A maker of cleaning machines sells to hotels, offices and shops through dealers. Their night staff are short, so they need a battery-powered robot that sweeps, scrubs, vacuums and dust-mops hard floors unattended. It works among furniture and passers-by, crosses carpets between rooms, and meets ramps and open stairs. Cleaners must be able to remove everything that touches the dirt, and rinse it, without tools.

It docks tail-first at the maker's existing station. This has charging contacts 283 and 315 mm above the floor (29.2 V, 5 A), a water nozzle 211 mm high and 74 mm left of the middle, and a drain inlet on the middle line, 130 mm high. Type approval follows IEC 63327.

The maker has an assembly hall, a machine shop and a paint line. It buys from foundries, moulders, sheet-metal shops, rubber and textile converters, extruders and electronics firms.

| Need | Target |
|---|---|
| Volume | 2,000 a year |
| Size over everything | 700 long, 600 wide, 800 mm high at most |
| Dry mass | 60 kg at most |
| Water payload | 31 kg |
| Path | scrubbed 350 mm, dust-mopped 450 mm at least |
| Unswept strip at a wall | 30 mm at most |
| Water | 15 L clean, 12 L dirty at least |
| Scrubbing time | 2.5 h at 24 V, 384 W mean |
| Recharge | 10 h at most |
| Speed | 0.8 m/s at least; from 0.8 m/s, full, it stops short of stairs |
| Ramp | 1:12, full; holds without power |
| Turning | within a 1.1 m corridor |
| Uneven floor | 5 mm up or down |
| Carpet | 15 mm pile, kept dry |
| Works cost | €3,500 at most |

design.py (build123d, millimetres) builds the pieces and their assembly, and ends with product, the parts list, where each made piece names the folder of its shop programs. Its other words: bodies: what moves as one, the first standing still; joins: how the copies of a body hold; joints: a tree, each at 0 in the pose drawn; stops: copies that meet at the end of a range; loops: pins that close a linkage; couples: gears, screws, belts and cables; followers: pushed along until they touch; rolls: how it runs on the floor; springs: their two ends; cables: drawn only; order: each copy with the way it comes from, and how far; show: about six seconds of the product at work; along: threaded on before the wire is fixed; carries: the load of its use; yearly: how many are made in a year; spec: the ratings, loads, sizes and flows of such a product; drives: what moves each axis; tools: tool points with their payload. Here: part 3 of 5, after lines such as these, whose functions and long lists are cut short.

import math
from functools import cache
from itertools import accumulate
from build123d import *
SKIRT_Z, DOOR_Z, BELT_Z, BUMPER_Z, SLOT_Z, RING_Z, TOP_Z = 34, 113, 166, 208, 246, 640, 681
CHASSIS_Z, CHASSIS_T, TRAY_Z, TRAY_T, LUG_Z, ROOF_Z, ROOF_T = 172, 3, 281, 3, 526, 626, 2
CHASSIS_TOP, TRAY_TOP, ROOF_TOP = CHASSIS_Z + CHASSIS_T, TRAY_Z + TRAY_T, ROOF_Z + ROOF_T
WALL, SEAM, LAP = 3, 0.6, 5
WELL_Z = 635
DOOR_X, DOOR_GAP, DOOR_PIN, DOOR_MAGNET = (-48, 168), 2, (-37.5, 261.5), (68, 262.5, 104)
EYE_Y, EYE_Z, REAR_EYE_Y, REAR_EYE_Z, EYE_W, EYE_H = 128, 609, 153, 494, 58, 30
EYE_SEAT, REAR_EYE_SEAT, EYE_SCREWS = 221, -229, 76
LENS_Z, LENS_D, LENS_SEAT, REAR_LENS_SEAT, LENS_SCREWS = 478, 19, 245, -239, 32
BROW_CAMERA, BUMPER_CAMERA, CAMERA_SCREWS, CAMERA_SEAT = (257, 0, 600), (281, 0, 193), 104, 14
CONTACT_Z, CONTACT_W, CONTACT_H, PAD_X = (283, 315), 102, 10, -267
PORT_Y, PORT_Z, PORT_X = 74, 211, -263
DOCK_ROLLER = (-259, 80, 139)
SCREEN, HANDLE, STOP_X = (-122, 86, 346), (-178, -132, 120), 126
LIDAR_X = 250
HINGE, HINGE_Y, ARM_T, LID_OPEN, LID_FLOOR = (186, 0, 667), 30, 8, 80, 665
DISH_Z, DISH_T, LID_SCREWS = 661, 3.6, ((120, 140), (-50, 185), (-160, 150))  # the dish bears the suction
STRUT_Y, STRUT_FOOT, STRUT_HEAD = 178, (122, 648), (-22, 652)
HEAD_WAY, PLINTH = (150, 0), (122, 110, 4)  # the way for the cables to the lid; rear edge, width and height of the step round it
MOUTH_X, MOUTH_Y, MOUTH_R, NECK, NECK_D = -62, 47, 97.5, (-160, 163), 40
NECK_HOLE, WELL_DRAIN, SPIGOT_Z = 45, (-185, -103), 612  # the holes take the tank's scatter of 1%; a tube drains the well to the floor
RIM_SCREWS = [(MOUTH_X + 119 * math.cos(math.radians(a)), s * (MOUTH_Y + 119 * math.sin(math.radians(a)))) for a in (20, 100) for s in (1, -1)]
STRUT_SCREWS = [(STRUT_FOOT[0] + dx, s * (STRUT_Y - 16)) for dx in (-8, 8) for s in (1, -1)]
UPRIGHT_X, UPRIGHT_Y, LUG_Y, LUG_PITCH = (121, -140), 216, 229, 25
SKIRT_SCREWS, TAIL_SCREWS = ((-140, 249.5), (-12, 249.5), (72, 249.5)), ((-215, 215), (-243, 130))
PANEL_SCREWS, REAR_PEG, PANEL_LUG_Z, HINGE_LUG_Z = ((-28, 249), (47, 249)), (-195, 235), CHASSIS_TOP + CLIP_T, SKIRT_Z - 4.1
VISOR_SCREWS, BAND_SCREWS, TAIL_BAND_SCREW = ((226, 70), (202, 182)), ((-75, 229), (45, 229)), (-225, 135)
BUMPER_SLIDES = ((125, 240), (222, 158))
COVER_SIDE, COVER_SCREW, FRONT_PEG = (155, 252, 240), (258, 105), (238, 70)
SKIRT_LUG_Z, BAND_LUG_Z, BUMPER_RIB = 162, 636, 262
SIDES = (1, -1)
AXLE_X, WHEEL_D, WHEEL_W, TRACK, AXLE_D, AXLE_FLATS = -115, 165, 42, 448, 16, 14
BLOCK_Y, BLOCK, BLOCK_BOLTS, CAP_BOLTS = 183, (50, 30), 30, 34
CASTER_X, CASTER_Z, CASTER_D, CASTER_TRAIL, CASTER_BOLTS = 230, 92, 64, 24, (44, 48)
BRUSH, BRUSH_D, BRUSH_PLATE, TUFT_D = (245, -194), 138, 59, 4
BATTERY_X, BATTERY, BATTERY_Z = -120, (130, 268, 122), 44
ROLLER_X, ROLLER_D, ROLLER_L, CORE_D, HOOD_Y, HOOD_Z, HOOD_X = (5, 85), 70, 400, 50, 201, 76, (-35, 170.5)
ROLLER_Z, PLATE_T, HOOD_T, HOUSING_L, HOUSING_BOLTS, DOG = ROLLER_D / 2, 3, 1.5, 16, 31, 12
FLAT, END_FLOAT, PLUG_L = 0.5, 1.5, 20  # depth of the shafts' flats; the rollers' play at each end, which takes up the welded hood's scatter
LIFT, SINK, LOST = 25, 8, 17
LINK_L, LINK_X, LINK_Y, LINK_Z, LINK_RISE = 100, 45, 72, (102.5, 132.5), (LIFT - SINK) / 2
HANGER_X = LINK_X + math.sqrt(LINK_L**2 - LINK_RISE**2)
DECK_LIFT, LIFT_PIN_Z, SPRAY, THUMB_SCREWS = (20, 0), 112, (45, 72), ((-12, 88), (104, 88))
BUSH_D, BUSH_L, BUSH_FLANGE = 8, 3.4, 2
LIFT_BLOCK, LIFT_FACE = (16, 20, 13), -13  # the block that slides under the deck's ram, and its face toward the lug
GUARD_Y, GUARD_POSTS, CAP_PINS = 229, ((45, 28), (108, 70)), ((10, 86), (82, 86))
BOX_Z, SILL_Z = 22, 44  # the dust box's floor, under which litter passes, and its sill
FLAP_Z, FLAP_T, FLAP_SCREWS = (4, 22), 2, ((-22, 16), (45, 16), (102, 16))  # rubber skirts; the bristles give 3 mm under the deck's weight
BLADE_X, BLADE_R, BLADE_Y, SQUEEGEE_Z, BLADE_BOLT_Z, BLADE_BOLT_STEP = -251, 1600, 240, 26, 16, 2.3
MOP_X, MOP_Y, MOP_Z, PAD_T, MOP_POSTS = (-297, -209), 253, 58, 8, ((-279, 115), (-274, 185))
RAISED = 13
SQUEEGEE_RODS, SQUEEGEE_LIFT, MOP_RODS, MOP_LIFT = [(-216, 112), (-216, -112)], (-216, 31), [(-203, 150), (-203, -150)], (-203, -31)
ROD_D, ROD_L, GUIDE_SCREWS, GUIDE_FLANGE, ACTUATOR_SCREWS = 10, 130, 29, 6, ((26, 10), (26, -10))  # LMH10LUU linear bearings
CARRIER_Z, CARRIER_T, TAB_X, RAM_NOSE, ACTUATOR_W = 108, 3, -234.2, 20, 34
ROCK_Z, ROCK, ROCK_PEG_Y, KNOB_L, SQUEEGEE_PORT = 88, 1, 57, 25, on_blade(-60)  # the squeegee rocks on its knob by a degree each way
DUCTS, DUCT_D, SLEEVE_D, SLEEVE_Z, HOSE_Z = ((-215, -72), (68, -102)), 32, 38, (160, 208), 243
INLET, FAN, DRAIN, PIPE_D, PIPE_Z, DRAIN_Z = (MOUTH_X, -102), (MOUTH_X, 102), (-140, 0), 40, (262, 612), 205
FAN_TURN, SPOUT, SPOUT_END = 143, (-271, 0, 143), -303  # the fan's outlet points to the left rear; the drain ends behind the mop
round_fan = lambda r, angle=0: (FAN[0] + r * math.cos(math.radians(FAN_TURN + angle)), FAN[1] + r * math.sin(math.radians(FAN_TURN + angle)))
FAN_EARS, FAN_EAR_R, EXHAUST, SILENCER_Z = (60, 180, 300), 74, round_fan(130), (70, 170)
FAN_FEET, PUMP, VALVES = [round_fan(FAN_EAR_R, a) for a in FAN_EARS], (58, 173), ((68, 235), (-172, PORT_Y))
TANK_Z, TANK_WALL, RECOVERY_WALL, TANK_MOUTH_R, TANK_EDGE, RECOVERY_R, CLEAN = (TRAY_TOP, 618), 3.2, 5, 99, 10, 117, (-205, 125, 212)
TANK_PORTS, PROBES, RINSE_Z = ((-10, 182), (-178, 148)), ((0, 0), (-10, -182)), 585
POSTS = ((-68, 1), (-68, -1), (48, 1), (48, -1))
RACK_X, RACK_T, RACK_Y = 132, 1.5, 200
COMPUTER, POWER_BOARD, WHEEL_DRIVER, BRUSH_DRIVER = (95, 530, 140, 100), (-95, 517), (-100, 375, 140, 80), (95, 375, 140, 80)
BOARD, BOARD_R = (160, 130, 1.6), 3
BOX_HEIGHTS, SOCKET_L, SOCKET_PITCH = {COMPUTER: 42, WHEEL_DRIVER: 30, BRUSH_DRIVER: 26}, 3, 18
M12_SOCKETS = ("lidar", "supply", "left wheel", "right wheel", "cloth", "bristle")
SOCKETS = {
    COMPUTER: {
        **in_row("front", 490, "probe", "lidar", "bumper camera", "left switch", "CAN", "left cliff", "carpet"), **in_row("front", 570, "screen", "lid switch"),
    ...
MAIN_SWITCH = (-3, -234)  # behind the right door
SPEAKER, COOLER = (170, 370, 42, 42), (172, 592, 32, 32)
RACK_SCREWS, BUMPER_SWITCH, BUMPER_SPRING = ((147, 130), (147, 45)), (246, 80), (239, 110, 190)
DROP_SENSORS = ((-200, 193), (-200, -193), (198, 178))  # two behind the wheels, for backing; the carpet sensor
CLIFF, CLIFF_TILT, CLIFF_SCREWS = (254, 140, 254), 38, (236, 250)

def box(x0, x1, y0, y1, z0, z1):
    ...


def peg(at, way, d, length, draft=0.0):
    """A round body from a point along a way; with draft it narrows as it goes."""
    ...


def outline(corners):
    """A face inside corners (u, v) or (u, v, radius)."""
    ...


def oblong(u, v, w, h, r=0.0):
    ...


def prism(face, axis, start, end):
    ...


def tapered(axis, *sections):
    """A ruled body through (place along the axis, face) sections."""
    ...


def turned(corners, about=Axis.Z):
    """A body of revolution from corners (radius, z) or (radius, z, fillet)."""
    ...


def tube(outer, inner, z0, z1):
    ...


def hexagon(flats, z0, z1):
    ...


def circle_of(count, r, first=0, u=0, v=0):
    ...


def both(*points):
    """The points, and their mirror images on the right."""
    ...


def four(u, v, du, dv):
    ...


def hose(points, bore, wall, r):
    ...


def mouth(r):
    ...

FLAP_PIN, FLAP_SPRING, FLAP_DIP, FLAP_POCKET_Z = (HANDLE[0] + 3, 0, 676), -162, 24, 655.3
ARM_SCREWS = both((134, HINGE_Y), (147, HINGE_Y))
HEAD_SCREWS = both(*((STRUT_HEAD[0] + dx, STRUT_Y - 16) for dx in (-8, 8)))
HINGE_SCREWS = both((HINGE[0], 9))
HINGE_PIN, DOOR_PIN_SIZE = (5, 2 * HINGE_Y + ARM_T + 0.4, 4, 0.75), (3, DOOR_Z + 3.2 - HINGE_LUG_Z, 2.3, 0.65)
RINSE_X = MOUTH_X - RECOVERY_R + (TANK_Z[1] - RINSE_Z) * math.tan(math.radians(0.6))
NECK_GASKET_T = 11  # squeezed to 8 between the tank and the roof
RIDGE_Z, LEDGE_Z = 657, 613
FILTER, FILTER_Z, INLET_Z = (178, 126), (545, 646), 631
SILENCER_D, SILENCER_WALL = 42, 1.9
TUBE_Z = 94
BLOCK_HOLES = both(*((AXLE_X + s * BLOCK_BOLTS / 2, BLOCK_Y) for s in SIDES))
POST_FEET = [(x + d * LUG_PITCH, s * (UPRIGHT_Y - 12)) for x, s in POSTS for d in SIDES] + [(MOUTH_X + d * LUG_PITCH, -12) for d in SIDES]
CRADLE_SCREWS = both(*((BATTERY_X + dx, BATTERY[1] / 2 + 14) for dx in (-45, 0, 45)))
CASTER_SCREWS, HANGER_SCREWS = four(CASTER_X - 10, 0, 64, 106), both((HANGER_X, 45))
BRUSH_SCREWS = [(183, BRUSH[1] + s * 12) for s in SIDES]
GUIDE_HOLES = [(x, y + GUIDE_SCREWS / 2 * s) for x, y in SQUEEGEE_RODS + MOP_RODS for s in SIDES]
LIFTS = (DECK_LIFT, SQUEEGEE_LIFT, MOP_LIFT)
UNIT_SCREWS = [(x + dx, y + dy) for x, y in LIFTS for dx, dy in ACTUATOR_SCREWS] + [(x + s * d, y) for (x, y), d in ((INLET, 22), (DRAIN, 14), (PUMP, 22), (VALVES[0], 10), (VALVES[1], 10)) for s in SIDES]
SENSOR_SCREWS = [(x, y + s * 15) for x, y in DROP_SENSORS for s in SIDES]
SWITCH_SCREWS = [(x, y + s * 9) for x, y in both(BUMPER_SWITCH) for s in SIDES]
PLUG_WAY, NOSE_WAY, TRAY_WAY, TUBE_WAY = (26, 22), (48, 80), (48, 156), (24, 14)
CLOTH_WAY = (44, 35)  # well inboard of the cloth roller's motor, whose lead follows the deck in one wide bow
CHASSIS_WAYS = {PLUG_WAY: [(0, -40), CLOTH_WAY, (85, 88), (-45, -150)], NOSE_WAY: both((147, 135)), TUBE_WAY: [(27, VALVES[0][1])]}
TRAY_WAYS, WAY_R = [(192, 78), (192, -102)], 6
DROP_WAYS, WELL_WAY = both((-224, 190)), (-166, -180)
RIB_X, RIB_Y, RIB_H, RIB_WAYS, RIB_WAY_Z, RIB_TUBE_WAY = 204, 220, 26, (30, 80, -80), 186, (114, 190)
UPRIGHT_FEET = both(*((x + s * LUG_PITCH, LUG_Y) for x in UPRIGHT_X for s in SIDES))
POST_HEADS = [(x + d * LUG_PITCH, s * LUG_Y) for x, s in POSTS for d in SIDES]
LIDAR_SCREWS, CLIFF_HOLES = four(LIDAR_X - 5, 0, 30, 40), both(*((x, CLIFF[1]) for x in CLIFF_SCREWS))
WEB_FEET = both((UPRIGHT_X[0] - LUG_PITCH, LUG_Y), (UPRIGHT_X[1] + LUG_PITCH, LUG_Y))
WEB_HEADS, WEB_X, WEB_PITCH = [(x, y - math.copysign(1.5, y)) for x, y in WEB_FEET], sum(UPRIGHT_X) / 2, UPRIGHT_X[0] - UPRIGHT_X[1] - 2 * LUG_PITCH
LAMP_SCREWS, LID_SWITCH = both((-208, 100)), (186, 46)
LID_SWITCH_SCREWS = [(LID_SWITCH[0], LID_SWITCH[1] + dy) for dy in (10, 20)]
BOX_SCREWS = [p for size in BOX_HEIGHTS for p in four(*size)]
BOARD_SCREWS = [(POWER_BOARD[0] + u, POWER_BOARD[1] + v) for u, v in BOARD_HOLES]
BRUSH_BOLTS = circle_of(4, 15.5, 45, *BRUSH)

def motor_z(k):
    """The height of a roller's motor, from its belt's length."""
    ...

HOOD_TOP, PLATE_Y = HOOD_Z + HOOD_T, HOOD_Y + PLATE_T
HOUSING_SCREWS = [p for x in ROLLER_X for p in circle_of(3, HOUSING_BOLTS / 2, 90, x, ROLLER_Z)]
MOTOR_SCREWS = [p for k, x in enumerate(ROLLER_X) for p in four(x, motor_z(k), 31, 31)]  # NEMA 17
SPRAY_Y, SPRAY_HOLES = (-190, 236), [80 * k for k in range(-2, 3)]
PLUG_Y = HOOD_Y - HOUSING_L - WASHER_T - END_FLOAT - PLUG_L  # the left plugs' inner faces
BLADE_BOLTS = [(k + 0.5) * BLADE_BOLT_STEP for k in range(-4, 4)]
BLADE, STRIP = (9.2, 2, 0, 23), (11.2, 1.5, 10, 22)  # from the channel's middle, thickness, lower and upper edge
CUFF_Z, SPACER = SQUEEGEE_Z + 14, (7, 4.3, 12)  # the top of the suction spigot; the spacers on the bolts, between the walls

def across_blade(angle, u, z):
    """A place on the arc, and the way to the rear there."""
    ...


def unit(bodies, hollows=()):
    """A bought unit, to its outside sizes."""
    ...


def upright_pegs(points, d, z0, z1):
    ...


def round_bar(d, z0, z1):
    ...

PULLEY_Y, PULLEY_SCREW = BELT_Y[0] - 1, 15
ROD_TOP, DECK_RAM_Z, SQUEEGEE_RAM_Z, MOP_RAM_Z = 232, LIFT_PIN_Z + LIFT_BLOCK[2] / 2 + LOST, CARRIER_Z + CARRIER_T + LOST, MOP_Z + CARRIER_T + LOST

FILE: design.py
def make_actuator():
    top = ROD_TOP - CHASSIS_TOP
    return unit([prism(oblong(10.5, 0, 55, ACTUATOR_W, 5), "z", 0, 92)], [round_bar(12.1, -1, top), round_bar(17, top - 8 - SINK, top + LIFT), *upright_pegs(ACTUATOR_SCREWS, 4, 0, 9)])


def actuator_rod(z, nose=0):
    """It ends in a tapped hole; a nose guides a spring."""
    return unit([round_bar(9.6, z, ROD_TOP), round_bar(12, z + nose, ROD_TOP), round_bar(16.8, ROD_TOP - 8, ROD_TOP)], [round_bar(6, z, z + 14)])


def make_squeegee_cuff():
    """It is pushed onto the squeegee's spigot and the carrier's tube, 2% tight on each."""
    (x0, y0), (x1, y1) = SQUEEGEE_PORT, DUCTS[0]
    path = ((SQUEEGEE_Z + 1, x0, y0), (CUFF_Z + 4, x0, y0), (TUBE_Z - 4, x1, y1), (TUBE_Z + 11, x1, y1))
    body = lambda d: tapered("z", *((z, Pos(x, y) * Face(Wire.make_circle(d / 2))) for z, x, y in path))
    return unit([body(DUCT_D + 5)], [body(DUCT_D - 0.6)])


def make_battery():
    length, width, high = BATTERY
    case = box(-length / 2, length / 2, -width / 2, width / 2, 0, high)
    return unit([case.fillet(5, case.edges()), box(length / 2, length / 2 + 8, -66, -25, high - 33, high - 15)])


FAN_Z, FAN_OUT_Z, NECK_TOP, DRAIN_TOP, SEAL_H = 187, 240, 277, 265, 8


def pipe_socket(d, top):
    """The room in a unit's neck for a pipe and its seal; the pipe enters 15 mm, and may lie 1 mm aside and 2 mm deeper."""
    return [round_bar(d + 2, top - 17, top), round_bar(d + 6, top - SEAL_H, top)]


def pipe_seal(d):
    """Its funnel leads the pipe in; it is squeezed by a fifth."""
    r = d / 2
    return unit([turned([(r - 0.4, 0), (r + 3.35, 0), (r + 3.35, SEAL_H), (r + 2.2, SEAL_H), (r - 0.4, SEAL_H - 4)])])

def make_fan():
    ears = [box(55, 82, -8, 8, FAN_Z, FAN_Z + 3).rotate(Axis.Z, a) for a in FAN_EARS]
    body = turned([(0, FAN_Z), (62, FAN_Z), (62, PIPE_Z[0], 10), (26, PIPE_Z[0]), (26, NECK_TOP), (0, NECK_TOP)])
    passage = [*pipe_socket(PIPE_D, NECK_TOP), round_bar(36, FAN_OUT_Z - 18, 280), peg((0, 0, FAN_OUT_Z), (1, 0, 0), 32, 90)]
    return unit([body, *ears, peg((40, 0, FAN_OUT_Z), (1, 0, 0), SLEEVE_D, 44)], [*passage, *upright_pegs(circle_of(3, FAN_EAR_R, FAN_EARS[0]), 4.5, 180, 195)])


def make_isolator():
    return unit([round_bar(15, 0, FAN_Z - CHASSIS_TOP), round_bar(4, -6, 0)], [round_bar(4, 5, 13)])


def make_diverter():
    body = [prism(oblong(0, 0, 64, 64, 8), "z", CHASSIS_TOP, 268), round_bar(52, 268, NECK_TOP), peg((-58, 0, HOSE_Z), (1, 0, 0), SLEEVE_D, 116)]
    return unit(body, [peg((-60, 0, HOSE_Z), (1, 0, 0), 32, 120), round_bar(34, HOSE_Z, 280), *pipe_socket(PIPE_D, NECK_TOP), *upright_pegs([(-22, 0), (22, 0)], 4, 170, 184)])


def make_drain_valve():
    body = [prism(oblong(0, 0, 44, 44, 6), "z", CHASSIS_TOP, 240), round_bar(32, 240, DRAIN_TOP), peg((0, 0, DRAIN_Z), (-1, 0, 0), 19, 45)]
    return unit(body, [peg((0, 0, DRAIN_Z), (-1, 0, 0), 14, 50), round_bar(15, DRAIN_Z - 8, 270), *pipe_socket(20, DRAIN_TOP), *upright_pegs([(-14, 0), (14, 0)], 4, 170, 184)])


def make_pump():
    body = [box(-30, 30, -18, 18, 0, 10), peg((-6, 0, 24), (1, 0, 0), 32, 40), prism(oblong(0, 24, 38, 38, 6), "x", -30, -6), peg((-38, 9, 24), (1, 0, 0), 11, 8)]
    return unit([*body, peg((-6, 11, 15), (1, 0, 0), 11, 40)], [*upright_pegs([(-22, 0), (22, 0)], 4, 0, 8), peg((-39, 9, 24), (1, 0, 0), 4, 20), peg((-20, 11, 15), (1, 0, 0), 4, 56)])


def solenoid_valve(z, branch):
    """Its ports lie z above the foot; the three-way valve has a branch."""
    body = [box(-14, 14, -9, 9, 0, z + 8), peg((-18, 0, z), (1, 0, 0), 12, 36), round_bar(17, z + 8, z + 38), *[peg((0, 0, z), (0, 1, 0), 12, 12)] * branch]
    return unit(body, [peg((-20, 0, z), (1, 0, 0), 4, 40), *[peg((0, 0, z), (0, 1, 0), 4, 14)] * branch, *upright_pegs([(-10, 0), (10, 0)], 4, 0, 9)])


def make_squeegee_hose():
    (x, y), (ix, iy) = DUCTS[0], INLET
    return hose([(x, y, 190), (x, y, HOSE_Z), (ix - 98, iy, HOSE_Z), (ix - 36, iy, HOSE_Z)], SLEEVE_D - 1.2, 3.1, 32)


def make_deck_hose():
    x, y = DUCTS[1]
    return hose([(x, y, 190), (x, y, HOSE_Z), (INLET[0] + 36, y, HOSE_Z)], SLEEVE_D - 1.2, 3.1, 32)


def make_exhaust_hose():
    return hose([(*EXHAUST, 190), (*EXHAUST, FAN_OUT_Z), (*round_fan(65), FAN_OUT_Z)], SLEEVE_D - 1.2, 3.1, 30)


def make_drain_hose():
    x, y, z = SPOUT
    return hose([(DRAIN[0] - 26, y, DRAIN_Z), (x, y, DRAIN_Z), (x, y, z + 14)], 18.4, 2.8, 20)


def make_drain_spout():
    """An elbow; it lies in the tail skirt's window, and pours into the dock behind the mop."""
    x, y, z = SPOUT
    return hose([(x, y, z + 32), SPOUT, (SPOUT_END, y, z)], 15, 2, 11)


def make_silencer_plug():
    """It has a drip hole."""
    z, bore = SILENCER_Z[0], SILENCER_D - 2 * SILENCER_WALL
    return unit([round_bar(SILENCER_D, z - 2, z), tube(bore + 0.4, bore - 4, z, z + 8)], [round_bar(4, z - 3, z + 1)])


def hose_clamp(d):
    """A worm-drive band, drawn tight on a hose of diameter d."""
    return unit([tube(d + 1.2, d - 0.3, -4.5, 4.5), box(d / 2, d / 2 + 8, -7, 7, -5, 5), peg((d / 2 + 4.5, 7, 0), (0, 1, 0), 7, 5)])


def grommet(pipe, hole):
    """It is 3% tight on the pipe and in the hole."""
    return unit([tube(hole + 6, 0.97 * pipe, -3, 0), tube(1.03 * hole, 0.97 * pipe, 0, 7)])


def edging(length, width):
    """Channel rubber round a way in a 3 mm plate."""
    grown = lambda g, z0, z1: prism(oblong(0, 0, length + 2 * g, width + 2 * g, WAY_R + g), "z", z0, z1)
    return unit([grown(2, -1.2, 0), grown(0, 0, 3), grown(2, 3, 4.2)], [grown(-1.2, -2, 5)])


def make_mouth_seal():
    """Channel rubber on the tank's edge, which the rim's spigot squeezes by 22%. Its hollow bulb gives 3 mm under the roof, for the tank's scatter."""
    top, under = TANK_Z[1], TANK_Z[1] - RECOVERY_WALL
    return unit([prism(mouth(r), "z", z0, z1) for r, z0, z1 in ((103, under - 1.5, under), (TANK_MOUTH_R, under, top), (107, top, ROOF_Z + 0.7))], [prism(mouth(94.9), "z", 600, 640), prism(mouth(105) - mouth(99), "z", top + 2, ROOF_Z - 1.5)])


def make_pickup_lip():
    """It rides over litter, and the bristles throw the litter up its slope."""
    z = SILL_Z
    return unit([prism(outline([(109.8, 0.8), (111.2, 0.2), (126.8, z - 3), (126.8, z - 6), (127.85, z - 6), (127.85, z), (129.75, z), (129.75, z - 6), (131, z - 6), (131, z + 1.2), (126.6, z + 1.2)]), "y", -186, 186)])


def make_rear_flap():
    """Its channel goes on the edge of the hood's rear wall."""
    x, t = HOOD_X[0], HOOD_T
    return unit([prism(outline([(x - 1.5, 22), (x - 1.5, 12.5), (x - 0.25, FLAP_Z[0]), (x + t, FLAP_Z[0]), (x + t + 1.5, 12.5), (x + t + 1.5, 22), (x + t, 22), (x + t, 14), (x, 14), (x, 22)]), "y", -ROLLER_L / 2, ROLLER_L / 2)])


def cable_grommet(hole, plate=2, ways=None):
    """With ways (x, y, diameter) it is closed, and seals on what passes through them."""
    bores = [peg((x, y, -2), (0, 0, 1), d, plate + 4) for x, y, d in ways or [(0, 0, hole - 3)]]
    return unit([round_bar(hole + 4, -1.2, 0), round_bar(hole, 0, plate), round_bar(hole + 4, plate, plate + 1.2)], bores)


def make_neck_grommet():
    """Its diaphragm follows the neck, wherever that stands in the hole."""
    return unit([round_bar(NECK_HOLE + 4, -1.2, 0), round_bar(NECK_HOLE, 0, WALL), round_bar(NECK_HOLE + 2.6, WALL, WALL + 1.2)], [round_bar(NECK_D - 1.2, -2, 5), round_bar(NECK_HOLE - 2, -2, WALL + 0.2)])


def cord_grip(reach, d, places=(0,)):
    """A stand-off with an eye for each cable, along its y."""
    eyes = lambda across: [peg((x, -3, reach), (0, 1, 0), across, 6) for x in places]
    return unit([box(-9, 9, -9, 9, 0, 2), box(-2.5, 2.5, -3, 3, 2, reach), *eyes(d + 7)], eyes(d))


def make_main_switch():
    return unit([round_bar(22, -2, 0), round_bar(19, 0, 32)], [tube(15, 14.4, -3, -1.5)])


def make_tank_fitting():
    return unit([round_bar(22, -3, 0), round_bar(16.5, 0, 7), round_bar(14, -12, -3)], [round_bar(6, -13, 8)])


def level_probe(length):
    return unit([round_bar(22, -3, 0), round_bar(16.5, 0, 7), round_bar(10, -8, -3), round_bar(8, 7, length)])


def make_spray_elbow():
    return unit([peg((0, -10, 0), (0, 1, 0), 13, 20), peg((0, 4, 0), (0, 0, 1), 12, 16)], [peg((0, -11, 0), (0, 1, 0), 7.55, 11), peg((0, -1, 0), (0, 1, 0), 5, 8), peg((0, 4, 0), (0, 0, 1), 5, 20)])


def make_fill_valve():
    return unit([round_bar(24, 0, 4), turned([(0, 4), (7, 4), (7, 18), (5, 22), (0, 22)]), round_bar(16, -14, 0), round_bar(8, -22, -14)], [round_bar(5.5, -30, 30)])


FLOAT_Z, FLOAT_H, FLOAT_RISE = 515, 40, 48


def make_float_cage():
    """Air enters the windows, passes the seat and the filter, and goes down the pipe; the float closes the seat.

    The windows above the float are so wide that the air lifts it with 14 Pa, and its weight holds it down with 160."""
    z, seat, top = FLOAT_Z, FLOAT_Z + FLOAT_H + FLOAT_RISE, PIPE_Z[1]
    can = turned([(PIPE_D / 2 + 4, z - 2), (PIPE_D / 2 + 4, z - 12), (29, z - 12), (29, 648, 4), (0, 648), (0, 646), (27, 646), (27, seat + 3), (24.5, seat + 3), (24.5, seat), (27, seat), (27, z), (PIPE_D / 2 + 0.3, z), (PIPE_D / 2 + 0.3, z - 2)])
    stops = [box(17, 28, -1, 1, top, top + 8).rotate(Axis.Z, 120 * k) for k in range(3)]
    grip = [box(-2, 2, -24, 24, 648, 654), tube(40, 36, 648, 651)]
    return unit([can, *stops, *grip], [box(22, 31, -11, 11, z + 2, seat - 2).rotate(Axis.Z, 60 * k) for k in range(6)])


def make_float_collar():
    return unit([tube(PIPE_D + 8, 0.97 * PIPE_D, FLOAT_Z - 12, FLOAT_Z - 2)])


def make_float():
    return unit([tube(53, PIPE_D + 0.6, FLOAT_Z, FLOAT_Z + FLOAT_H)])


def make_inlet_elbow():
    top = PIPE_Z[1]
    return unit([round_bar(46, top - 18, 650), round_bar(58, 650, 654), peg((0, 0, INLET_Z), (0, 1, 0), 24, 52)], [round_bar(0.97 * PIPE_D, 590, top), round_bar(36, top, 647), peg((0, 0, INLET_Z), (0, 1, 0), 20, 60)])


def make_dust_bag():
    """Its collar goes on the inlet elbow when the robot vacuums dry."""
    z0, z1 = FILTER_Z
    body = lambda w: prism(oblong(MOUTH_X, 0, 144 - 2 * w, 108 - 2 * w, 12 - w), "z", z0 + 2 + w, z1 - 0.5 - w)
    return unit([body(0).cut(body(0.8)), peg((MOUTH_X, -56, INLET_Z), (0, 1, 0), 28, 3)], [peg((MOUTH_X, -60, INLET_Z), (0, 1, 0), 23.4, 10)])


def socket(size, name, out=SOCKET_L):
    """Where a controller's socket ends, and the way it faces."""
    (y, z, du, dv), (face, a, b) = size, SOCKETS[size][name]
    point, way = {
        "front": ((RACK_X + RACK_T + BOX_HEIGHTS[size], a, b), (1, 0, 0)), "top": ((b, a, z + dv / 2), (0, 0, 1)), "bottom": ((b, a, z - dv / 2), (0, 0, -1)),
        "left": ((b, y + du / 2 - 7, a), (0, 1, 0)), "right": ((b, y - du / 2 + 7, a), (0, -1, 0)),
    }[face]
    return Vector(point) + Vector(way) * out, way


def control_box(size, fins=0):
    """A cased controller on a flange, where it hangs on the rack."""
    (y, z, du, dv), x0 = size, RACK_X + RACK_T
    x1 = x0 + BOX_HEIGHTS[size]
    body = [prism(oblong(y, z, du + 10, dv + 10, 3), "x", x0, x0 + 2), prism(oblong(y, z, du - 14, dv), "x", x0 + 2, x1)]
    body += [box(x1, x1 + 6, u - 1.5, u + 1.5, z - 28, z + 28) for u in (y + 8 * (k - (fins - 1) / 2) for k in range(fins))]
    return unit([*body, *(peg(*socket(size, name, 0), 14 if name in M12_SOCKETS else 10, SOCKET_L) for name in SOCKETS[size])], [peg((x0, u, v), (1, 0, 0), 3.4, 2) for u, v in four(*size)])


def make_speaker():
    return unit([prism(oblong(0, 0, 50, 50, 4), "z", 0, 2), peg((0, 0, 2), (0, 0, 1), 44, 9, 40), round_bar(28, 11, 17)], [peg((0, 0, 0), (0, 0, 1), 41, 7, 55), *upright_pegs(four(0, 0, *SPEAKER[2:]), 3.4, -1, 3)])


def make_cooling_fan():
    blades = [box(8, 19.5, -1, 1, 1, 9).rotate(Axis.Z, 360 * k / 7) for k in range(7)]
    return unit([prism(oblong(0, 0, 40, 40, 3), "z", 0, 10).cut(round_bar(37, -1, 11), *upright_pegs(four(0, 0, *COOLER[2:]), 3.4, -1, 11)), round_bar(18, 0, 10), *blades])


def make_lidar():
    """It hangs head down; its window is in the slot."""
    head = turned([(0, 213), (17, 213), (19, 215), (19, 226), (22, 227), (22, 252), (0, 252)])
    return unit([prism(oblong(0, 0, 56, 56, 8), "z", 250, TRAY_Z), head], upright_pegs([(x - LIDAR_X, y) for x, y in LIDAR_SCREWS], 3, TRAY_Z - 7, TRAY_Z))


def make_depth_camera():
    """Built square to its ears; it looks out at 45 degrees."""
    slant = lambda back: prism(outline([(-60, -60 - back), (60, 60 - back), (60, -90), (-60, -90)]), "x", -70, 70)
    body = [prism(oblong(0, 1, 74, 12, 5.9), "z", -20, 12) & slant(1.5), box(-44, 44, -6, 15, -30, 4) & slant(5), box(-57, 57, 7.5, 16.5, -CAMERA_SEAT - 2, -CAMERA_SEAT)]
    lenses = [peg((x, 1 + 1, -0.5 - 1), (0, -1, 1), d, 5) for x, d in ((-28, 8), (-13, 10), (14, 6))]
    return unit(body, [*lenses, *upright_pegs([(s * CAMERA_SCREWS / 2, 12) for s in SIDES], 3.4, -20, 0)])


def ultrasonic(nose, slope, step):
    """Two transducers in an oval face that follows the shell."""
    face = Plane((0, 0, nose), x_dir=(1, 0, -slope), z_dir=(slope, 0, 1))
    body = prism(oblong(0, 0, EYE_W, EYE_H, EYE_H / 2 - 0.1), "z", -16, 30).cut(face * box(-60, 60, -30, 30, 0, 50), *(face * tube(22, 20.6, -0.6, 1).moved(Pos(s * 13, 0)) for s in SIDES))
    ears = [box(s * 20, s * (EYE_SCREWS / 2 + 5), -5, 5, -2 - step * (s > 0), -step * (s > 0)) for s in SIDES]
    return unit([body, *ears], upright_pegs([(s * EYE_SCREWS / 2, 0) for s in SIDES], 3.4, -20, 5))


def make_camera():
    return unit([prism(oblong(0, 0, 42, 24, 3), "z", -2, 0), box(-10, 10, -10, 10, -9, -2), round_bar(LENS_D - 0.6, 0, 10.5)], [peg((0, 0, 11), (0, 0, -1), 15, 3, 45), *upright_pegs([(s * LENS_SCREWS / 2, 0) for s in SIDES], 3.4, -5, 1)])


def make_dock_sensor():
    return unit([prism(oblong(0, 665, 60.8, 18.8, 3.9), "x", -240.5, -224)], [box(-242, -240, -0.6, 0.6, 650, 680), box(-242, -240, -40, 40, 664.4, 665.6)])


def make_light_bar():
    return unit([box(-214, -202, -108, 108, ROOF_Z - 6, ROOF_Z)], upright_pegs(LAMP_SCREWS, 3.4, 600, 640))


def make_floor_sensor():
    return unit([box(-9, 9, -20, 20, -2, 0), box(-9, 9, -10, 10, -16, -2)], [*upright_pegs([(0, -15), (0, 15)], 3.4, -3, 1), *upright_pegs([(0, -5), (0, 5)], 6, -17, -15)])


def make_cliff_sensor():
    (x, _, z), a = CLIFF, math.radians(CLIFF_TILT)
    (dx, dz), sight = (5 * math.cos(a), 5 * math.sin(a)), Vector(math.sin(a), 0, -math.cos(a))
    body = prism(outline([(x - 24, TRAY_Z), (x - 24, z - dz), (x - dx, z - dz), (x + dx, z + dz), (x + dx, TRAY_Z)]), "y", -10, 10)
    return unit([body], [peg((x, 0, z), -sight, 7, 1), *upright_pegs([(u, 0) for u in CLIFF_SCREWS], 3, TRAY_Z - 7, TRAY_Z)])


PLUNGER_Z = 188


def make_bumper_switch():
    z = PLUNGER_Z - CHASSIS_TOP
    return unit([box(-8, 10, -13, 13, 0, 2), box(-8, 10, -5, 5, 2, 21)], [peg((0, 0, z), (1, 0, 0), 4.1, 12), peg((-1, 0, z), (1, 0, 0), 6.2, 6.5), *upright_pegs([(0, -9), (0, 9)], 3.4, -1, 3)])


def make_switch_plunger():
    z = PLUNGER_Z - CHASSIS_TOP
    return unit([peg((3.5, 0, z), (1, 0, 0), 4, BUMPER_RIB + 0.08 - BUMPER_SWITCH[0] - 3.5), peg((3, 0, z), (1, 0, 0), 6, 2)])


def make_lid_switch():
    return unit([box(-6, 6, -10, 25, 0, 2), box(-6, 6, -10, 4, 2, 26)], upright_pegs([(0, 10), (0, 20)], 3.4, -1, 3))


def make_touchscreen():
    x0, x1, width = SCREEN
    x, z = (x0 + x1) / 2, TOP_Z - WALL
    border = prism(oblong(x, 0, x1 - x0 - 20, width - 20) - oblong(x, 0, x1 - x0 - 21.2, width - 21.2), "z", TOP_Z - 0.3, TOP_Z)
    return unit([prism(oblong(x, 0, x1 - x0, width, 2), "z", z, TOP_Z), prism(oblong(x, 0, x1 - x0 + 9, width + 9, 2), "z", z - 7.5, z)], [border])


STOP_TRAVEL = 4


def make_stop_body():
    return unit([turned([(0, -18), (11, -18), (11, 0), (15, 0), (15, 15), (13, 18), (0, 18)])], [round_bar(20.2, 14, 20), round_bar(10.1, 6, 20), round_bar(14, -STOP_TRAVEL, 6)])


def make_stop_head():
    return unit([turned([(0, 0), (6.9, 0), (6.9, 6), (5, 6), (5, 18.2), (10, 18.2), (10, 25), (16.5, 27, 1), (16.5, 32.5, 2), (0, 34)])])


def make_stop_block():
    return unit([round_bar(28, -10, -WALL), box(-13, 13, -12, 12, -39, -10)], [round_bar(22, -18.5, 0)])


def strut_length(angle):
    a, (dx, dz) = math.radians(angle), (STRUT_HEAD[0] - HINGE[0], STRUT_HEAD[1] - HINGE[2])
    return math.dist(STRUT_FOOT, (HINGE[0] + dx * math.cos(a) + dz * math.sin(a), HINGE[2] - dx * math.sin(a) + dz * math.cos(a)))


STRUT_L, STRUT_STROKE = strut_length(0), strut_length(LID_OPEN) - strut_length(0)


def strut_eye(x, x0, x1):
    return prism(oblong((x0 + x1) / 2, 0, abs(x1 - x0), 12, 5.9), "y", -1.5, 1.5).cut(peg((x, -2, 0), (0, 1, 0), BUSH_D + 0.2, 4))


def make_strut_cylinder():
    return unit([strut_eye(0, -6, 20), peg((14, 0, 0), (1, 0, 0), 12, STRUT_L - 28)], [peg((15, 0, 0), (1, 0, 0), 8, STRUT_STROKE + 4), peg((20, 0, 0), (1, 0, 0), 4.1, STRUT_L)])


def make_strut_rod():
    return unit([strut_eye(STRUT_L, STRUT_L - 13.5, STRUT_L + 6), peg((15, 0, 0), (1, 0, 0), 4, STRUT_L - 27.5), peg((15, 0, 0), (1, 0, 0), 7.9, 4)])


def male_female(length):
    return unit([hexagon(7, 0, length), round_bar(4, -6, 0)], [round_bar(4, length - 10, length)])


def female_female(length):
    return unit([hexagon(7, 0, length)], [round_bar(4, 0, 10), round_bar(4, length - 10, length)])


# Where the copies stand

UP, DOWN, LEFT, RIGHT, AHEAD, BACK = (0, 0, 1), (0, 0, -1), (0, 1, 0), (0, -1, 0), (1, 0, 0), (-1, 0, 0)


def at(point, way=UP, x_dir=None):
    """A piece's place: its z axis points the given way."""
    return Location(Plane(point, x_dir=x_dir or (LEFT if abs(Vector(way).X) > 0.999 else AHEAD if Vector(way).X == 0 else UP), z_dir=way))


def up(points, z):
    return [at((x, y, z)) for x, y in points]


def down(points, z):
    return [at((x, y, z), DOWN) for x, y in points]


def across(points, y):
    return [at((x, y, z), LEFT if y > 0 else RIGHT) for x, z in points]


def on_rack(points, off):
    return [at((RACK_X + off, y, z), AHEAD, LEFT) for y, z in points]


CAP_Z, BUSH_H, STRUT_FACE = (WHEEL_D - AXLE_FLATS) / 2, BUSH_L + BUSH_FLANGE, STRUT_Y - BUSH_L / 2
AXLES = [at((AXLE_X, 0, WHEEL_D / 2), way) for way in (LEFT, RIGHT)]
LINKS = [(z, s) for z in LINK_Z for s in SIDES]
ROLLERS, MOTORS = [(x, ROLLER_Z) for x in ROLLER_X], [(x, motor_z(k)) for k, x in enumerate(ROLLER_X)]
HOUSING_Y = ((HOOD_Y - HOUSING_L, 1), (HOUSING_L - PLATE_Y, -1))
BEARINGS = [place for y, s in HOUSING_Y for step in (2, 9) for place in across(ROLLERS, y + s * step)]
STRUT_WAY = Vector(STRUT_HEAD[0] - STRUT_FOOT[0], 0, STRUT_HEAD[1] - STRUT_FOOT[1]).normalized()
STRUTS = [at((STRUT_FOOT[0], s * STRUT_Y, STRUT_FOOT[1]), STRUT_WAY.cross(Vector(LEFT)), STRUT_WAY) for s in SIDES]
FAN_WAY = Vector(1, 0, 0).rotate(Axis.Z, FAN_TURN)
STOP, MOP = up([(STOP_X, 0)], TOP_Z), up([(0, 0)], RAISED)
CARRIER_TOP, KNOB_Z = RAISED + CARRIER_Z + CARRIER_T, RAISED + ROCK_Z

BATTERY_PLUG_X, BATTERY_PLUG_Z, BATTERY_CORES = BATTERY_X + BATTERY[0] / 2 + 8, BATTERY_Z + BATTERY[2] - 24, (-45.5, -34.5)
RAM_ENDS, SHELL_NUTS = (RAISED + SQUEEGEE_RAM_Z, RAISED + MOP_RAM_Z), both((UPRIGHT_X[0] + LUG_PITCH, LUG_Y))
WHEEL_GRIP, WHEEL_LEAD_X = (-143, 312), 196
DECK_GRIP_Y, DECK_GRIP_Z = DECK_LIFT[1] + ACTUATOR_W / 2, 200  # on the side of the deck's actuator
HEAD_LEADS = ((5, -6, 3), (0, 5, 4))  # the stop button's and the screen's cables in the head's grommet: x, y, diameter

# Self-clinching nuts by size: the sheet that takes each, and its place
CLINCHED = {3: [], 4: [], 5: []}
for size, sheet, places in (
    (4, "Chassis-1", up(CRADLE_SCREWS, CHASSIS_TOP) + down(FAN_FEET + both(REAR_PEG), CHASSIS_Z) + [at((BUMPER_SPRING[0] - CHASSIS_T, s * BUMPER_SPRING[1], BUMPER_SPRING[2]), BACK) for s in SIDES]),
    *((4, f"Post-{k + 1}", up(POST_FEET[2 * k : 2 * k + 2], CHASSIS_TOP + 2) + down(POST_HEADS[2 * k : 2 * k + 2], TRAY_Z - 2)) for k in range(5)),
    *((4, f"Upright-{k + 1}", up([(x + d * LUG_PITCH, y) for d in SIDES], TRAY_TOP + 2) + down([(x, y), (x - LUG_PITCH, y)][: 1 + (x < 0)], LUG_Z - 2)) for k, (x, y) in enumerate(both(*((x, LUG_Y) for x in UPRIGHT_X)))),
    *((4, f"Side web-{k + 1}", up(WEB_FEET[k::2], LUG_Z + 2) + down(WEB_HEADS[k::2], ROOF_Z - 2)) for k in (0, 1)),
    (4, "Tray-1", up(both(COVER_SCREW), TRAY_TOP) + down(both(FRONT_PEG), TRAY_Z)),
    (3, "Tray-1", [at((COVER_SIDE[0], s * (COVER_SIDE[1] - 2.6 - TRAY_T), COVER_SIDE[2]), (0, -s, 0)) for s in SIDES]),
    (4, "Roof-1", down(RIM_SCREWS + STRUT_SCREWS + HINGE_SCREWS, ROOF_Z)),
    (3, "Roof-1", up(LAMP_SCREWS, ROOF_TOP) + down(LID_SWITCH_SCREWS, ROOF_Z)),
    (3, "Rack-1", [at((RACK_X, y, z), BACK) for y, z in BOX_SCREWS] + up(both(*RACK_SCREWS), TRAY_TOP + RACK_T) + down(both(*RACK_SCREWS), ROOF_Z - RACK_T) + across(four(*SPEAKER), -RACK_Y) + across(four(*COOLER), RACK_Y)),
    (5, "Caster bracket-1", down(CASTER_SCREWS, CHASSIS_Z - 3) + up(four(CASTER_X, 0, *CASTER_BOLTS), CASTER_Z + 3)),
    (4, "Brush bracket-1", down(BRUSH_SCREWS, CHASSIS_Z - 3)),
    (5, "Hanger-1", down(HANGER_SCREWS, CHASSIS_Z - 3)),
    (4, "Drive plate-1", [at((x, HOOD_Y, z), RIGHT) for x, z in GUARD_POSTS]),
    (4, "Idle rail-1", [at((x, -HOOD_Y, z), LEFT) for x, z in THUMB_SCREWS + CAP_PINS]),
    (4, "Front strip-1", [at(point, -way) for point, way in (across_blade(a, -STRIP[0] - STRIP[1], RAISED + BLADE_BOLT_Z) for a in BLADE_BOLTS)]),
    *((4, f"Strut head-{k + 1}", down(HEAD_SCREWS[k::2], LID_FLOOR - 3)) for k in (0, 1)),
):
    CLINCHED[size] += [(sheet, place) for place in places]

PLACES = {
    # Frame
    "Rib grommet": [at((RIB_X - 1, y, RIB_WAY_Z), AHEAD) for y in RIB_WAYS] + across([RIB_TUBE_WAY], RIB_Y - 1),
    "Drop grommet": up(DROP_WAYS, CHASSIS_Z),
    "Well grommet": up([WELL_WAY], CHASSIS_Z),
    "Clinch nut M3": [place for sheet, place in CLINCHED[3]],
    "Clinch nut M4": [place for sheet, place in CLINCHED[4]],
    "Clinch nut M5": [place for sheet, place in CLINCHED[5]],
    "Duct sleeve": up([*DUCTS, EXHAUST], 0),
    "Duct seal": up(DUCTS, SLEEVE_Z[0]),
    "Post": [at((x, s * UPRIGHT_Y, 0), UP, (s, 0, 0)) for x, s in POSTS] + up([(MOUTH_X, 0)], 0),
    "Post screw": down(POST_FEET, CHASSIS_Z),
    "Tray screw": up(POST_HEADS, TRAY_TOP),
    "Plug way edging": up(CHASSIS_WAYS[PLUG_WAY], CHASSIS_Z),
    "Nose way edging": up(CHASSIS_WAYS[NOSE_WAY], CHASSIS_Z),
    "Tray edging": up(TRAY_WAYS, TRAY_Z),
    "Upright": [at((x, s * UPRIGHT_Y, 0), UP, (s, 0, 0)) for x in UPRIGHT_X for s in SIDES],
    "Upright screw": down(UPRIGHT_FEET, TRAY_Z),
    "Side web": [at((WEB_X, 0, 0), UP, (s, 0, 0)) for s in SIDES],
    "Web screw": down(WEB_FEET, LUG_Z - 2),
    "Roof screw": up(WEB_HEADS, ROOF_TOP),
    "Roof grommet": up([HEAD_WAY], ROOF_Z),
    "Rack foot screw": down(both(*RACK_SCREWS), TRAY_Z),
    "Rack head screw": up(both(*RACK_SCREWS), ROOF_TOP),
    "Cradle screw": down(CRADLE_SCREWS, CHASSIS_Z - 2),
    "Battery": up([(BATTERY_X, 0)], BATTERY_Z),
    "Battery cord grip": [at((BATTERY_PLUG_X, y, BATTERY_PLUG_Z), AHEAD) for y in BATTERY_CORES],
    "Main switch": up([MAIN_SWITCH], CHASSIS_Z),
    "Main switch nut": up([MAIN_SWITCH], CHASSIS_TOP),
    "Battery pad": up(both((BATTERY_X, 45)), BATTERY_Z + BATTERY[2]),
    # Wheels and caster
    "Axle block": up(both((AXLE_X, BLOCK_Y)), WHEEL_D / 2),
    "Block bolt": up(BLOCK_HOLES, CHASSIS_TOP),
    "Axle cap": up(both((AXLE_X, BLOCK_Y)), CAP_Z),
    "Cap bolt": down(both(*((AXLE_X + s * CAP_BOLTS / 2, BLOCK_Y) for s in SIDES)), CAP_Z - 6),
    "Hub stator": AXLES,
    "Hub rotor": AXLES,
    "Tyre": AXLES,
    "Caster bracket screw": up(CASTER_SCREWS, CHASSIS_TOP),
    "Caster plate": up([(CASTER_X, 0)], 0),
    "Caster fork": up([(CASTER_X, 0)], 0),
    "Caster wheel": [at((CASTER_X - CASTER_TRAIL, 0, CASTER_D / 2), LEFT)],
    "Caster screw": down(four(CASTER_X, 0, *CASTER_BOLTS), CASTER_Z - 3),
    # Side brush
    "Brush bracket screw": up(BRUSH_SCREWS, CHASSIS_TOP),
    "Brush motor": up([BRUSH], BRUSH_PLATE + 3),
    "Brush shaft": up([BRUSH], BRUSH_PLATE + 3),
    "Brush motor screw": down(BRUSH_BOLTS, BRUSH_PLATE),
    "Brush dog": up([BRUSH], 55),
    "Dog screw": [at((BRUSH[0], BRUSH[1] + 5.5, 48), LEFT)],
    "Side brush": up([BRUSH], 0),
    # Roller deck
    "Spray plug": [at((SPRAY[0], SPRAY_Y[0], SPRAY[1]), RIGHT)],
    "Spray elbow": [at((SPRAY[0], SPRAY_Y[1], SPRAY[1]))],
    "Deck tube": up([DUCTS[1]], 0),
    "Hanger screw": up(HANGER_SCREWS, CHASSIS_TOP),
    "Link": [at(((LINK_X + HANGER_X) / 2, s * (LINK_Y + 0.2), z + LINK_RISE / 2), (0, s, 0), (HANGER_X - LINK_X, 0, LINK_RISE)) for z, s in LINKS],
    "Deck bush": [at((LINK_X, s * LINK_Y, z), (0, s, 0)) for z, s in LINKS],
    "Deck bush screw": [at((LINK_X, s * (LINK_Y + BUSH_H), z), (0, s, 0)) for z, s in LINKS],
    "Hanger bush": [at((HANGER_X, s * LINK_Y, z + LINK_RISE), (0, s, 0)) for z, s in LINKS],
    "Hanger bush screw": [at((HANGER_X, s * (LINK_Y + BUSH_H), z + LINK_RISE), (0, s, 0)) for z, s in LINKS],
    "Deck bush nut": [at((LINK_X, s * (LINK_Y - 3), z), (0, -s, 0)) for z, s in LINKS],
    "Hanger bush nut": [at((HANGER_X, s * (LINK_Y - 3), z + LINK_RISE), (0, -s, 0)) for z, s in LINKS],
    "Lift block": up([DECK_LIFT], LIFT_PIN_Z),
    "Lift block screw": down([DECK_LIFT], DECK_RAM_Z),
    "Lift bush": [at((DECK_LIFT[0], LIFT_FACE, LIFT_PIN_Z), RIGHT)],
    "Lift bush screw": [at((DECK_LIFT[0], LIFT_FACE - BUSH_H, LIFT_PIN_Z), RIGHT)],
    "Thumb screw": across(THUMB_SCREWS, -PLATE_Y - PLATE_T),
    "Cap pin": across(CAP_PINS, -PLATE_Y),
    "Side flap": [at((0, y, 0), RIGHT) for y in (PLATE_Y + FLAP_T, -PLATE_Y - PLATE_T)],
    "Flap screw": across(FLAP_SCREWS, PLATE_Y + FLAP_T) + across(FLAP_SCREWS, -PLATE_Y - PLATE_T - FLAP_T),
    "Bearing housing": [at((x, y, ROLLER_Z), (0, s, 0), (-s, 0, 0)) for y, s in HOUSING_Y for x in ROLLER_X],

    "Housing screw": across(HOUSING_SCREWS, PLATE_Y) + across(HOUSING_SCREWS, -PLATE_Y - PLATE_T),
    "Outer ring": BEARINGS,
    "Inner ring": BEARINGS,
    "Drive shaft": across(ROLLERS, HOUSING_Y[0][0] + 2),
    "Idle shaft": across(ROLLERS, HOUSING_Y[1][0] - 2),
    "Shaft clip": across(ROLLERS, HOOD_Y) + across(ROLLERS, -PLATE_Y),
    "Thrust washer": [at((x, y, ROLLER_Z), (0, -s, 0)) for y, s in HOUSING_Y for x in ROLLER_X],
    "Roller core": [at((x, -PLATE_T / 2, z), LEFT) for x, z in ROLLERS],
    "Roller plug": across(ROLLERS, PLUG_Y) + across(ROLLERS, -PLUG_Y - PLATE_T),
    "Cloth sleeve": [at((ROLLER_X[0], -PLATE_T / 2, ROLLER_Z), LEFT)],
    "Bristle sleeve": [at((ROLLER_X[1], -PLATE_T / 2, ROLLER_Z), LEFT)],
    "Roller motor": across(MOTORS, HOOD_Y),
    "Roller rotor": across(MOTORS, HOOD_Y),
    "Motor screw": across(MOTOR_SCREWS, PLATE_Y),
    "Cloth pinion": across(MOTORS[:1], PULLEY_Y),
    "Bristle pinion": across(MOTORS[1:], PULLEY_Y),
    "Cloth pulley": across(ROLLERS[:1], PULLEY_Y),
    "Bristle pulley": across(ROLLERS[1:], PULLEY_Y),
    "Pulley screw": [at((x, PULLEY_Y + PULLEY_SCREW, z - bore / 2 + FLAT - 4), DOWN) for axes, bore in ((MOTORS, 5), (ROLLERS, 8)) for x, z in axes],
    "Cloth belt": [at((ROLLER_X[0], 0, ROLLER_Z))],
    "Bristle belt": [at((ROLLER_X[1], 0, ROLLER_Z))],
    "Guard post": across(GUARD_POSTS, PLATE_Y),
    "Guard screw": across(GUARD_POSTS, GUARD_Y + HOOD_T),
    # Lifts, squeegee and mop
    "Actuator": up(LIFTS, CHASSIS_TOP),
    "Deck ram": up([DECK_LIFT], 0),
    "Squeegee ram": up([SQUEEGEE_LIFT], RAISED),
    "Mop ram": up([MOP_LIFT], RAISED),
    "Unit screw": down(UNIT_SCREWS, CHASSIS_Z),
    "Guide bush": up(SQUEEGEE_RODS, CHASSIS_TOP) + down(MOP_RODS, CHASSIS_Z),
    "Guide screw": up(GUIDE_HOLES[:4], CHASSIS_TOP + GUIDE_FLANGE) + down(GUIDE_HOLES[4:], CHASSIS_Z - GUIDE_FLANGE),
    "Guide nut": down(GUIDE_HOLES[:4], CHASSIS_Z) + up(GUIDE_HOLES[4:], CHASSIS_TOP),
    "Guide rod": up(SQUEEGEE_RODS, CARRIER_TOP) + up(MOP_RODS, RAISED + MOP_Z + CARRIER_T),
    "Float screw": [at((x, y, z), DOWN) for (x, y), z in zip(LIFTS[1:], RAM_ENDS)],
    "Squeegee spring": up([SQUEEGEE_LIFT], CARRIER_TOP),
    **{name: MOP for name in ("Squeegee carrier", "Squeegee cuff", "Squeegee body", "Front blade", "Rear blade", "Front strip", "Rear strip")},
    "Squeegee tube": up([DUCTS[0]], RAISED),
    "Squeegee screw": down(SQUEEGEE_RODS, RAISED + CARRIER_Z),
    "Squeegee knob": [at((TAB_X, 0, KNOB_Z), BACK)],
    "Rock peg": [at((TAB_X, ROCK_PEG_Y, KNOB_Z), BACK)],
    "Blade spacer": [at(*across_blade(a, -SPACER[2] / 2, RAISED + BLADE_BOLT_Z)) for a in BLADE_BOLTS],
    "Blade bolt": [at(*across_blade(a, STRIP[0] + STRIP[1], RAISED + BLADE_BOLT_Z)) for a in BLADE_BOLTS],
    "Mop bar": MOP,
    "Mop hood": MOP,
    "Mop screw": down(MOP_RODS, RAISED + MOP_Z),
    "Mop post": up(both(*MOP_POSTS), RAISED + PAD_T + 2),
    "Mop thumb screw": up(both(MOP_POSTS[0]), RAISED + MOP_Z + CARRIER_T),
    "Mop post screw": up(both(MOP_POSTS[1]), RAISED + MOP_Z),
    "Pad carrier": MOP,
    "Carrier screw": down(both(*MOP_POSTS), RAISED + PAD_T),
    "Mop pad": MOP,
    # Air and water
    "Isolator": up(FAN_FEET, CHASSIS_TOP),
    "Suction fan": [at((*FAN, 0), UP, FAN_WAY)],
    "Fan screw": up(FAN_FEET, FAN_Z + 3),
    "Silencer": up([EXHAUST], 0),
    "Silencer liner": up([EXHAUST], SILENCER_Z[0] + 8),
    "Silencer plug": up([EXHAUST], 0),
    "Pipe seal": up([INLET, FAN], NECK_TOP - SEAL_H),
    "Drain seal": up([DRAIN], DRAIN_TOP - SEAL_H),
    "Diverter": up([INLET], 0),
    "Drain valve": up([DRAIN], 0),
    "Hose clamp": up(DUCTS[:1], 199) + [at((*DUCTS[1], 199), UP, BACK)] + [at((INLET[0] + s * 47, INLET[1], HOSE_Z), AHEAD, DOWN) for s in (-1, 1)]
    + [at((*EXHAUST, 199), UP, LEFT), at((*round_fan(74), FAN_OUT_Z), FAN_WAY, DOWN)],
    "Drain clamp": [at((DRAIN[0] - 35, 0, DRAIN_Z), AHEAD, UP), at((*SPOUT[:2], SPOUT[2] + 24), UP, LEFT)],
    "Pump": up([PUMP], CHASSIS_TOP),
    "Spray valve": up(VALVES[:1], CHASSIS_TOP),
    "Rinse valve": up(VALVES[1:], CHASSIS_TOP),
    "Pipe grommet": up([INLET, FAN], TANK_Z[0]),
    "Drain grommet": up([DRAIN], TANK_Z[0]),
    "Standpipe": up([INLET, FAN], PIPE_Z[0]),
    "Drain pipe": up([DRAIN], 250),
    "Tank fitting": up(TANK_PORTS, TANK_Z[0]),
    "Rinse nozzle": [at((RINSE_X - 0.15, 0, RINSE_Z), AHEAD)],
    "Clean probe": up(PROBES[1:], TANK_Z[0]),
    "Recovery probe": up(PROBES[:1], TANK_Z[0]),
    "Lid gasket": up([(0, 0)], RIDGE_Z - 2),
    "Neck gasket": up(both(NECK), ROOF_Z + 1.5 - NECK_GASKET_T),
    "Neck grommet": up(both(NECK), WELL_Z - WALL),
    "Head grommet": up([HEAD_WAY], WELL_Z + PLINTH[2] - WALL),
    "Rim screw": up(RIM_SCREWS, WELL_Z + 3),
    "Inlet elbow": up([INLET], 0),
    "Float cage": up([FAN], 0),
    "Float collar": up([FAN], 0),
    "Float": up([FAN], 0),
    "Fill cap": up(both(NECK), 644),
    "Fill valve": [at((PORT_X, PORT_Y, PORT_Z), BACK)],
    "Fill valve nut": [at((PORT_X + WALL, PORT_Y, PORT_Z), AHEAD)],
    # Electronics and sensors
    "Box screw": on_rack(BOX_SCREWS, RACK_T + 2),
    "Wheel cord grip": on_rack([WHEEL_GRIP], RACK_T),
    "Deck cord grip": [at((CLOTH_WAY[0], DECK_GRIP_Y, DECK_GRIP_Z), LEFT)],
    "Board standoff": on_rack(BOARD_SCREWS, 0),
    "Power board": on_rack([POWER_BOARD], 8),
    "Board screw": on_rack(BOARD_SCREWS, 8 + BOARD[2]),
    "Speaker": [at((SPEAKER[0], RACK_T - RACK_Y, SPEAKER[1]), LEFT)],
    "Speaker screw": [at((x, RACK_T + 2 - RACK_Y, z), LEFT) for x, z in four(*SPEAKER)],
    "Cooling fan": [at((COOLER[0], RACK_Y - RACK_T, COOLER[1]), RIGHT)],
    "Cooler screw": [at((x, RACK_Y - RACK_T - 10, z), RIGHT) for x, z in four(*COOLER)],
    "Lidar": up([(LIDAR_X, 0)], 0),
    "Lidar screw": up(LIDAR_SCREWS, TRAY_TOP),
    "Depth camera": [at(BROW_CAMERA, AHEAD, LEFT), at(BUMPER_CAMERA, UP, LEFT)],
    "Brow camera screw": [at((BROW_CAMERA[0] - CAMERA_SEAT - 2, s * CAMERA_SCREWS / 2, BROW_CAMERA[2] + 12), BACK) for s in SIDES],
    "Bumper camera screw": down(both((BUMPER_CAMERA[0] - 12, CAMERA_SCREWS / 2)), BUMPER_CAMERA[2] - CAMERA_SEAT - 2),
    "Front sonar": [at((EYE_SEAT, s * EYE_Y, EYE_Z), AHEAD, (0, s, 0)) for s in SIDES],
    "Front sonar screw": [at((EYE_SEAT - 2 - 8 * (d > 0), s * (EYE_Y + d * EYE_SCREWS / 2), EYE_Z), BACK) for s in SIDES for d in SIDES],
    "Rear sonar": [at((REAR_EYE_SEAT, s * REAR_EYE_Y, REAR_EYE_Z), BACK, (0, s, 0)) for s in SIDES],
    "Rear sonar screw": [at((REAR_EYE_SEAT + 2, s * (REAR_EYE_Y + d * EYE_SCREWS / 2), REAR_EYE_Z), AHEAD) for s in SIDES for d in SIDES],
    "Camera": [at((LENS_SEAT, 0, LENS_Z), AHEAD, LEFT), at((REAR_LENS_SEAT, 0, REAR_EYE_Z), BACK, LEFT)],
    "Front camera screw": [at((LENS_SEAT - 2, s * LENS_SCREWS / 2, LENS_Z), BACK) for s in SIDES],
    "Rear camera screw": [at((REAR_LENS_SEAT + 2, s * LENS_SCREWS / 2, REAR_EYE_Z), AHEAD) for s in SIDES],
    "Light screw": down(LAMP_SCREWS, ROOF_Z - 6),
    "Cliff sensor": up(both((0, CLIFF[1])), 0),
    "Cliff screw": up(CLIFF_HOLES, TRAY_TOP),
    "Drop sensor": up(DROP_SENSORS[:2], CHASSIS_Z),
    "Carpet sensor": up(DROP_SENSORS[2:], CHASSIS_Z),
    "Sensor screw": down(SENSOR_SCREWS, CHASSIS_Z - 2),
    "Bumper switch": up(both(BUMPER_SWITCH), CHASSIS_TOP),
    "Switch plunger": up(both(BUMPER_SWITCH), CHASSIS_TOP),
    "Switch screw": up(SWITCH_SCREWS, CHASSIS_TOP + 2),
    "Lid switch": up([LID_SWITCH], ROOF_TOP),
    "Lid switch screw": up(LID_SWITCH_SCREWS, ROOF_TOP + 2),
    "Charging strip": [at((PAD_X + 1, 0, z), BACK, LEFT) for z in CONTACT_Z],
    "Strip stud": [at((PAD_X - 1, s * 38, z), AHEAD) for z in CONTACT_Z for s in SIDES],
    "Strip nut": [at((PAD_X + WALL, s * 38, z), AHEAD) for z in CONTACT_Z for s in SIDES],
    # Skin
    "Bumper bush": down(both(*BUMPER_SLIDES), CHASSIS_TOP + 0.2),
    "Bumper screw": down(both(*BUMPER_SLIDES), CHASSIS_TOP + 0.2 - BUSH_H),
    "Bumper spring": [at((BUMPER_SPRING[0], s * BUMPER_SPRING[1], BUMPER_SPRING[2]), AHEAD) for s in SIDES],
    "Spring peg": [at((BUMPER_SPRING[0], s * BUMPER_SPRING[1], BUMPER_SPRING[2]), AHEAD) for s in SIDES],
    "Cover screw": down(both(COVER_SCREW), 244),
    "Cover side screw": [at((COVER_SIDE[0], s * COVER_SIDE[1], COVER_SIDE[2]), (0, s, 0)) for s in SIDES],
    "Skirt standoff": down(both(*SKIRT_SCREWS, *TAIL_SCREWS), CHASSIS_TOP),
    "Skirt screw": down(both(*SKIRT_SCREWS, *TAIL_SCREWS), SKIRT_LUG_Z),
    "Door pin": up(both(DOOR_PIN), HINGE_LUG_Z),
    "Door clip": up(both(DOOR_PIN), HINGE_LUG_Z + DOOR_PIN_SIZE[1]) + down(both(DOOR_PIN), HINGE_LUG_Z),
    "Skirt magnet": [at((DOOR_MAGNET[0], s * DOOR_MAGNET[1], DOOR_MAGNET[2]), (0, -s, 0)) for s in SIDES],
    "Door magnet": [at((DOOR_MAGNET[0], s * DOOR_MAGNET[1], DOOR_MAGNET[2]), (0, s, 0)) for s in SIDES],
    "Dock roller": up(both(DOCK_ROLLER), DOCK_ROLLER[2] - 0.9),
    "Roller axle": up(both(DOCK_ROLLER), DOCK_ROLLER[2] - 1),
    "Roller nut": down(both(DOCK_ROLLER), DOCK_ROLLER[2] - 1 - WALL),
    "Shell peg": up(both(REAR_PEG), CHASSIS_TOP) + up(both(FRONT_PEG), TRAY_TOP),
    "Panel peg": up(both(*((x, LUG_Y) for x in UPRIGHT_X)), LUG_Z),
    "Shell nut": up(SHELL_NUTS, LUG_Z),
    "Front shell screw": down(SHELL_NUTS, LUG_Z - 2),
    "Panel nut": [at((x, y, CHASSIS_TOP), UP, (0, math.copysign(1, y), 0)) for x, y in both(*PANEL_SCREWS)],
    "Panel screw": down(both(*PANEL_SCREWS), CHASSIS_Z),
    "Shell screw": up(both((UPRIGHT_X[1] - LUG_PITCH, LUG_Y)), LUG_Z + WALL),
    "Band screw": down(both(*VISOR_SCREWS, *BAND_SCREWS, TAIL_BAND_SCREW), BAND_LUG_Z),
    # Lid
    "Hinge screw": up(HINGE_SCREWS, ROOF_TOP + 2),
    "Hinge arm": up(both((HINGE[0], HINGE_Y)), HINGE[2]),
    "Hinge pin": [at((HINGE[0], -HINGE_PIN[1] / 2, HINGE[2]), LEFT)],
    "Hinge clip": [at((HINGE[0], s * HINGE_PIN[1] / 2, HINGE[2]), (0, s, 0)) for s in SIDES],
    "Strut foot": [at((STRUT_FOOT[0], s * STRUT_FACE, WELL_Z), UP, (s, 0, 0)) for s in SIDES],
    "Strut foot screw": up(STRUT_SCREWS, WELL_Z + 3),
    "Strut head": [at((STRUT_HEAD[0], s * STRUT_FACE, LID_FLOOR), DOWN, (-s, 0, 0)) for s in SIDES],
    "Strut cylinder": STRUTS,
    "Strut rod": STRUTS,
    "Foot bush": [place for s in SIDES for place in across([STRUT_FOOT], s * STRUT_FACE)],
    "Foot bush screw": [place for s in SIDES for place in across([STRUT_FOOT], s * (STRUT_FACE + BUSH_H))],
    "Head bush": [place for s in SIDES for place in across([STRUT_HEAD], s * STRUT_FACE)],
    "Head bush screw": [place for s in SIDES for place in across([STRUT_HEAD], s * (STRUT_FACE + BUSH_H))],
    "Foot bush nut": [at((STRUT_FOOT[0], s * (STRUT_FACE - 3), STRUT_FOOT[1]), (0, -s, 0)) for s in SIDES],
    "Head bush nut": [at((STRUT_HEAD[0], s * (STRUT_FACE - 3), STRUT_HEAD[1]), (0, -s, 0)) for s in SIDES],
    "Arm screw": up(ARM_SCREWS, LID_FLOOR + 2.5),
    "Strut head screw": up(HEAD_SCREWS, LID_FLOOR + 2.5),
    "Lid screw": down(both(*LID_SCREWS), LID_FLOOR),
    "Handle spring": up([(FLAP_SPRING, 0)], DISH_Z + DISH_T),
    "Stop body": STOP,
    "Stop head": STOP,
    "Stop block": STOP,
}


def placed(name, piece):
    return [place * piece for place in PLACES[name]]
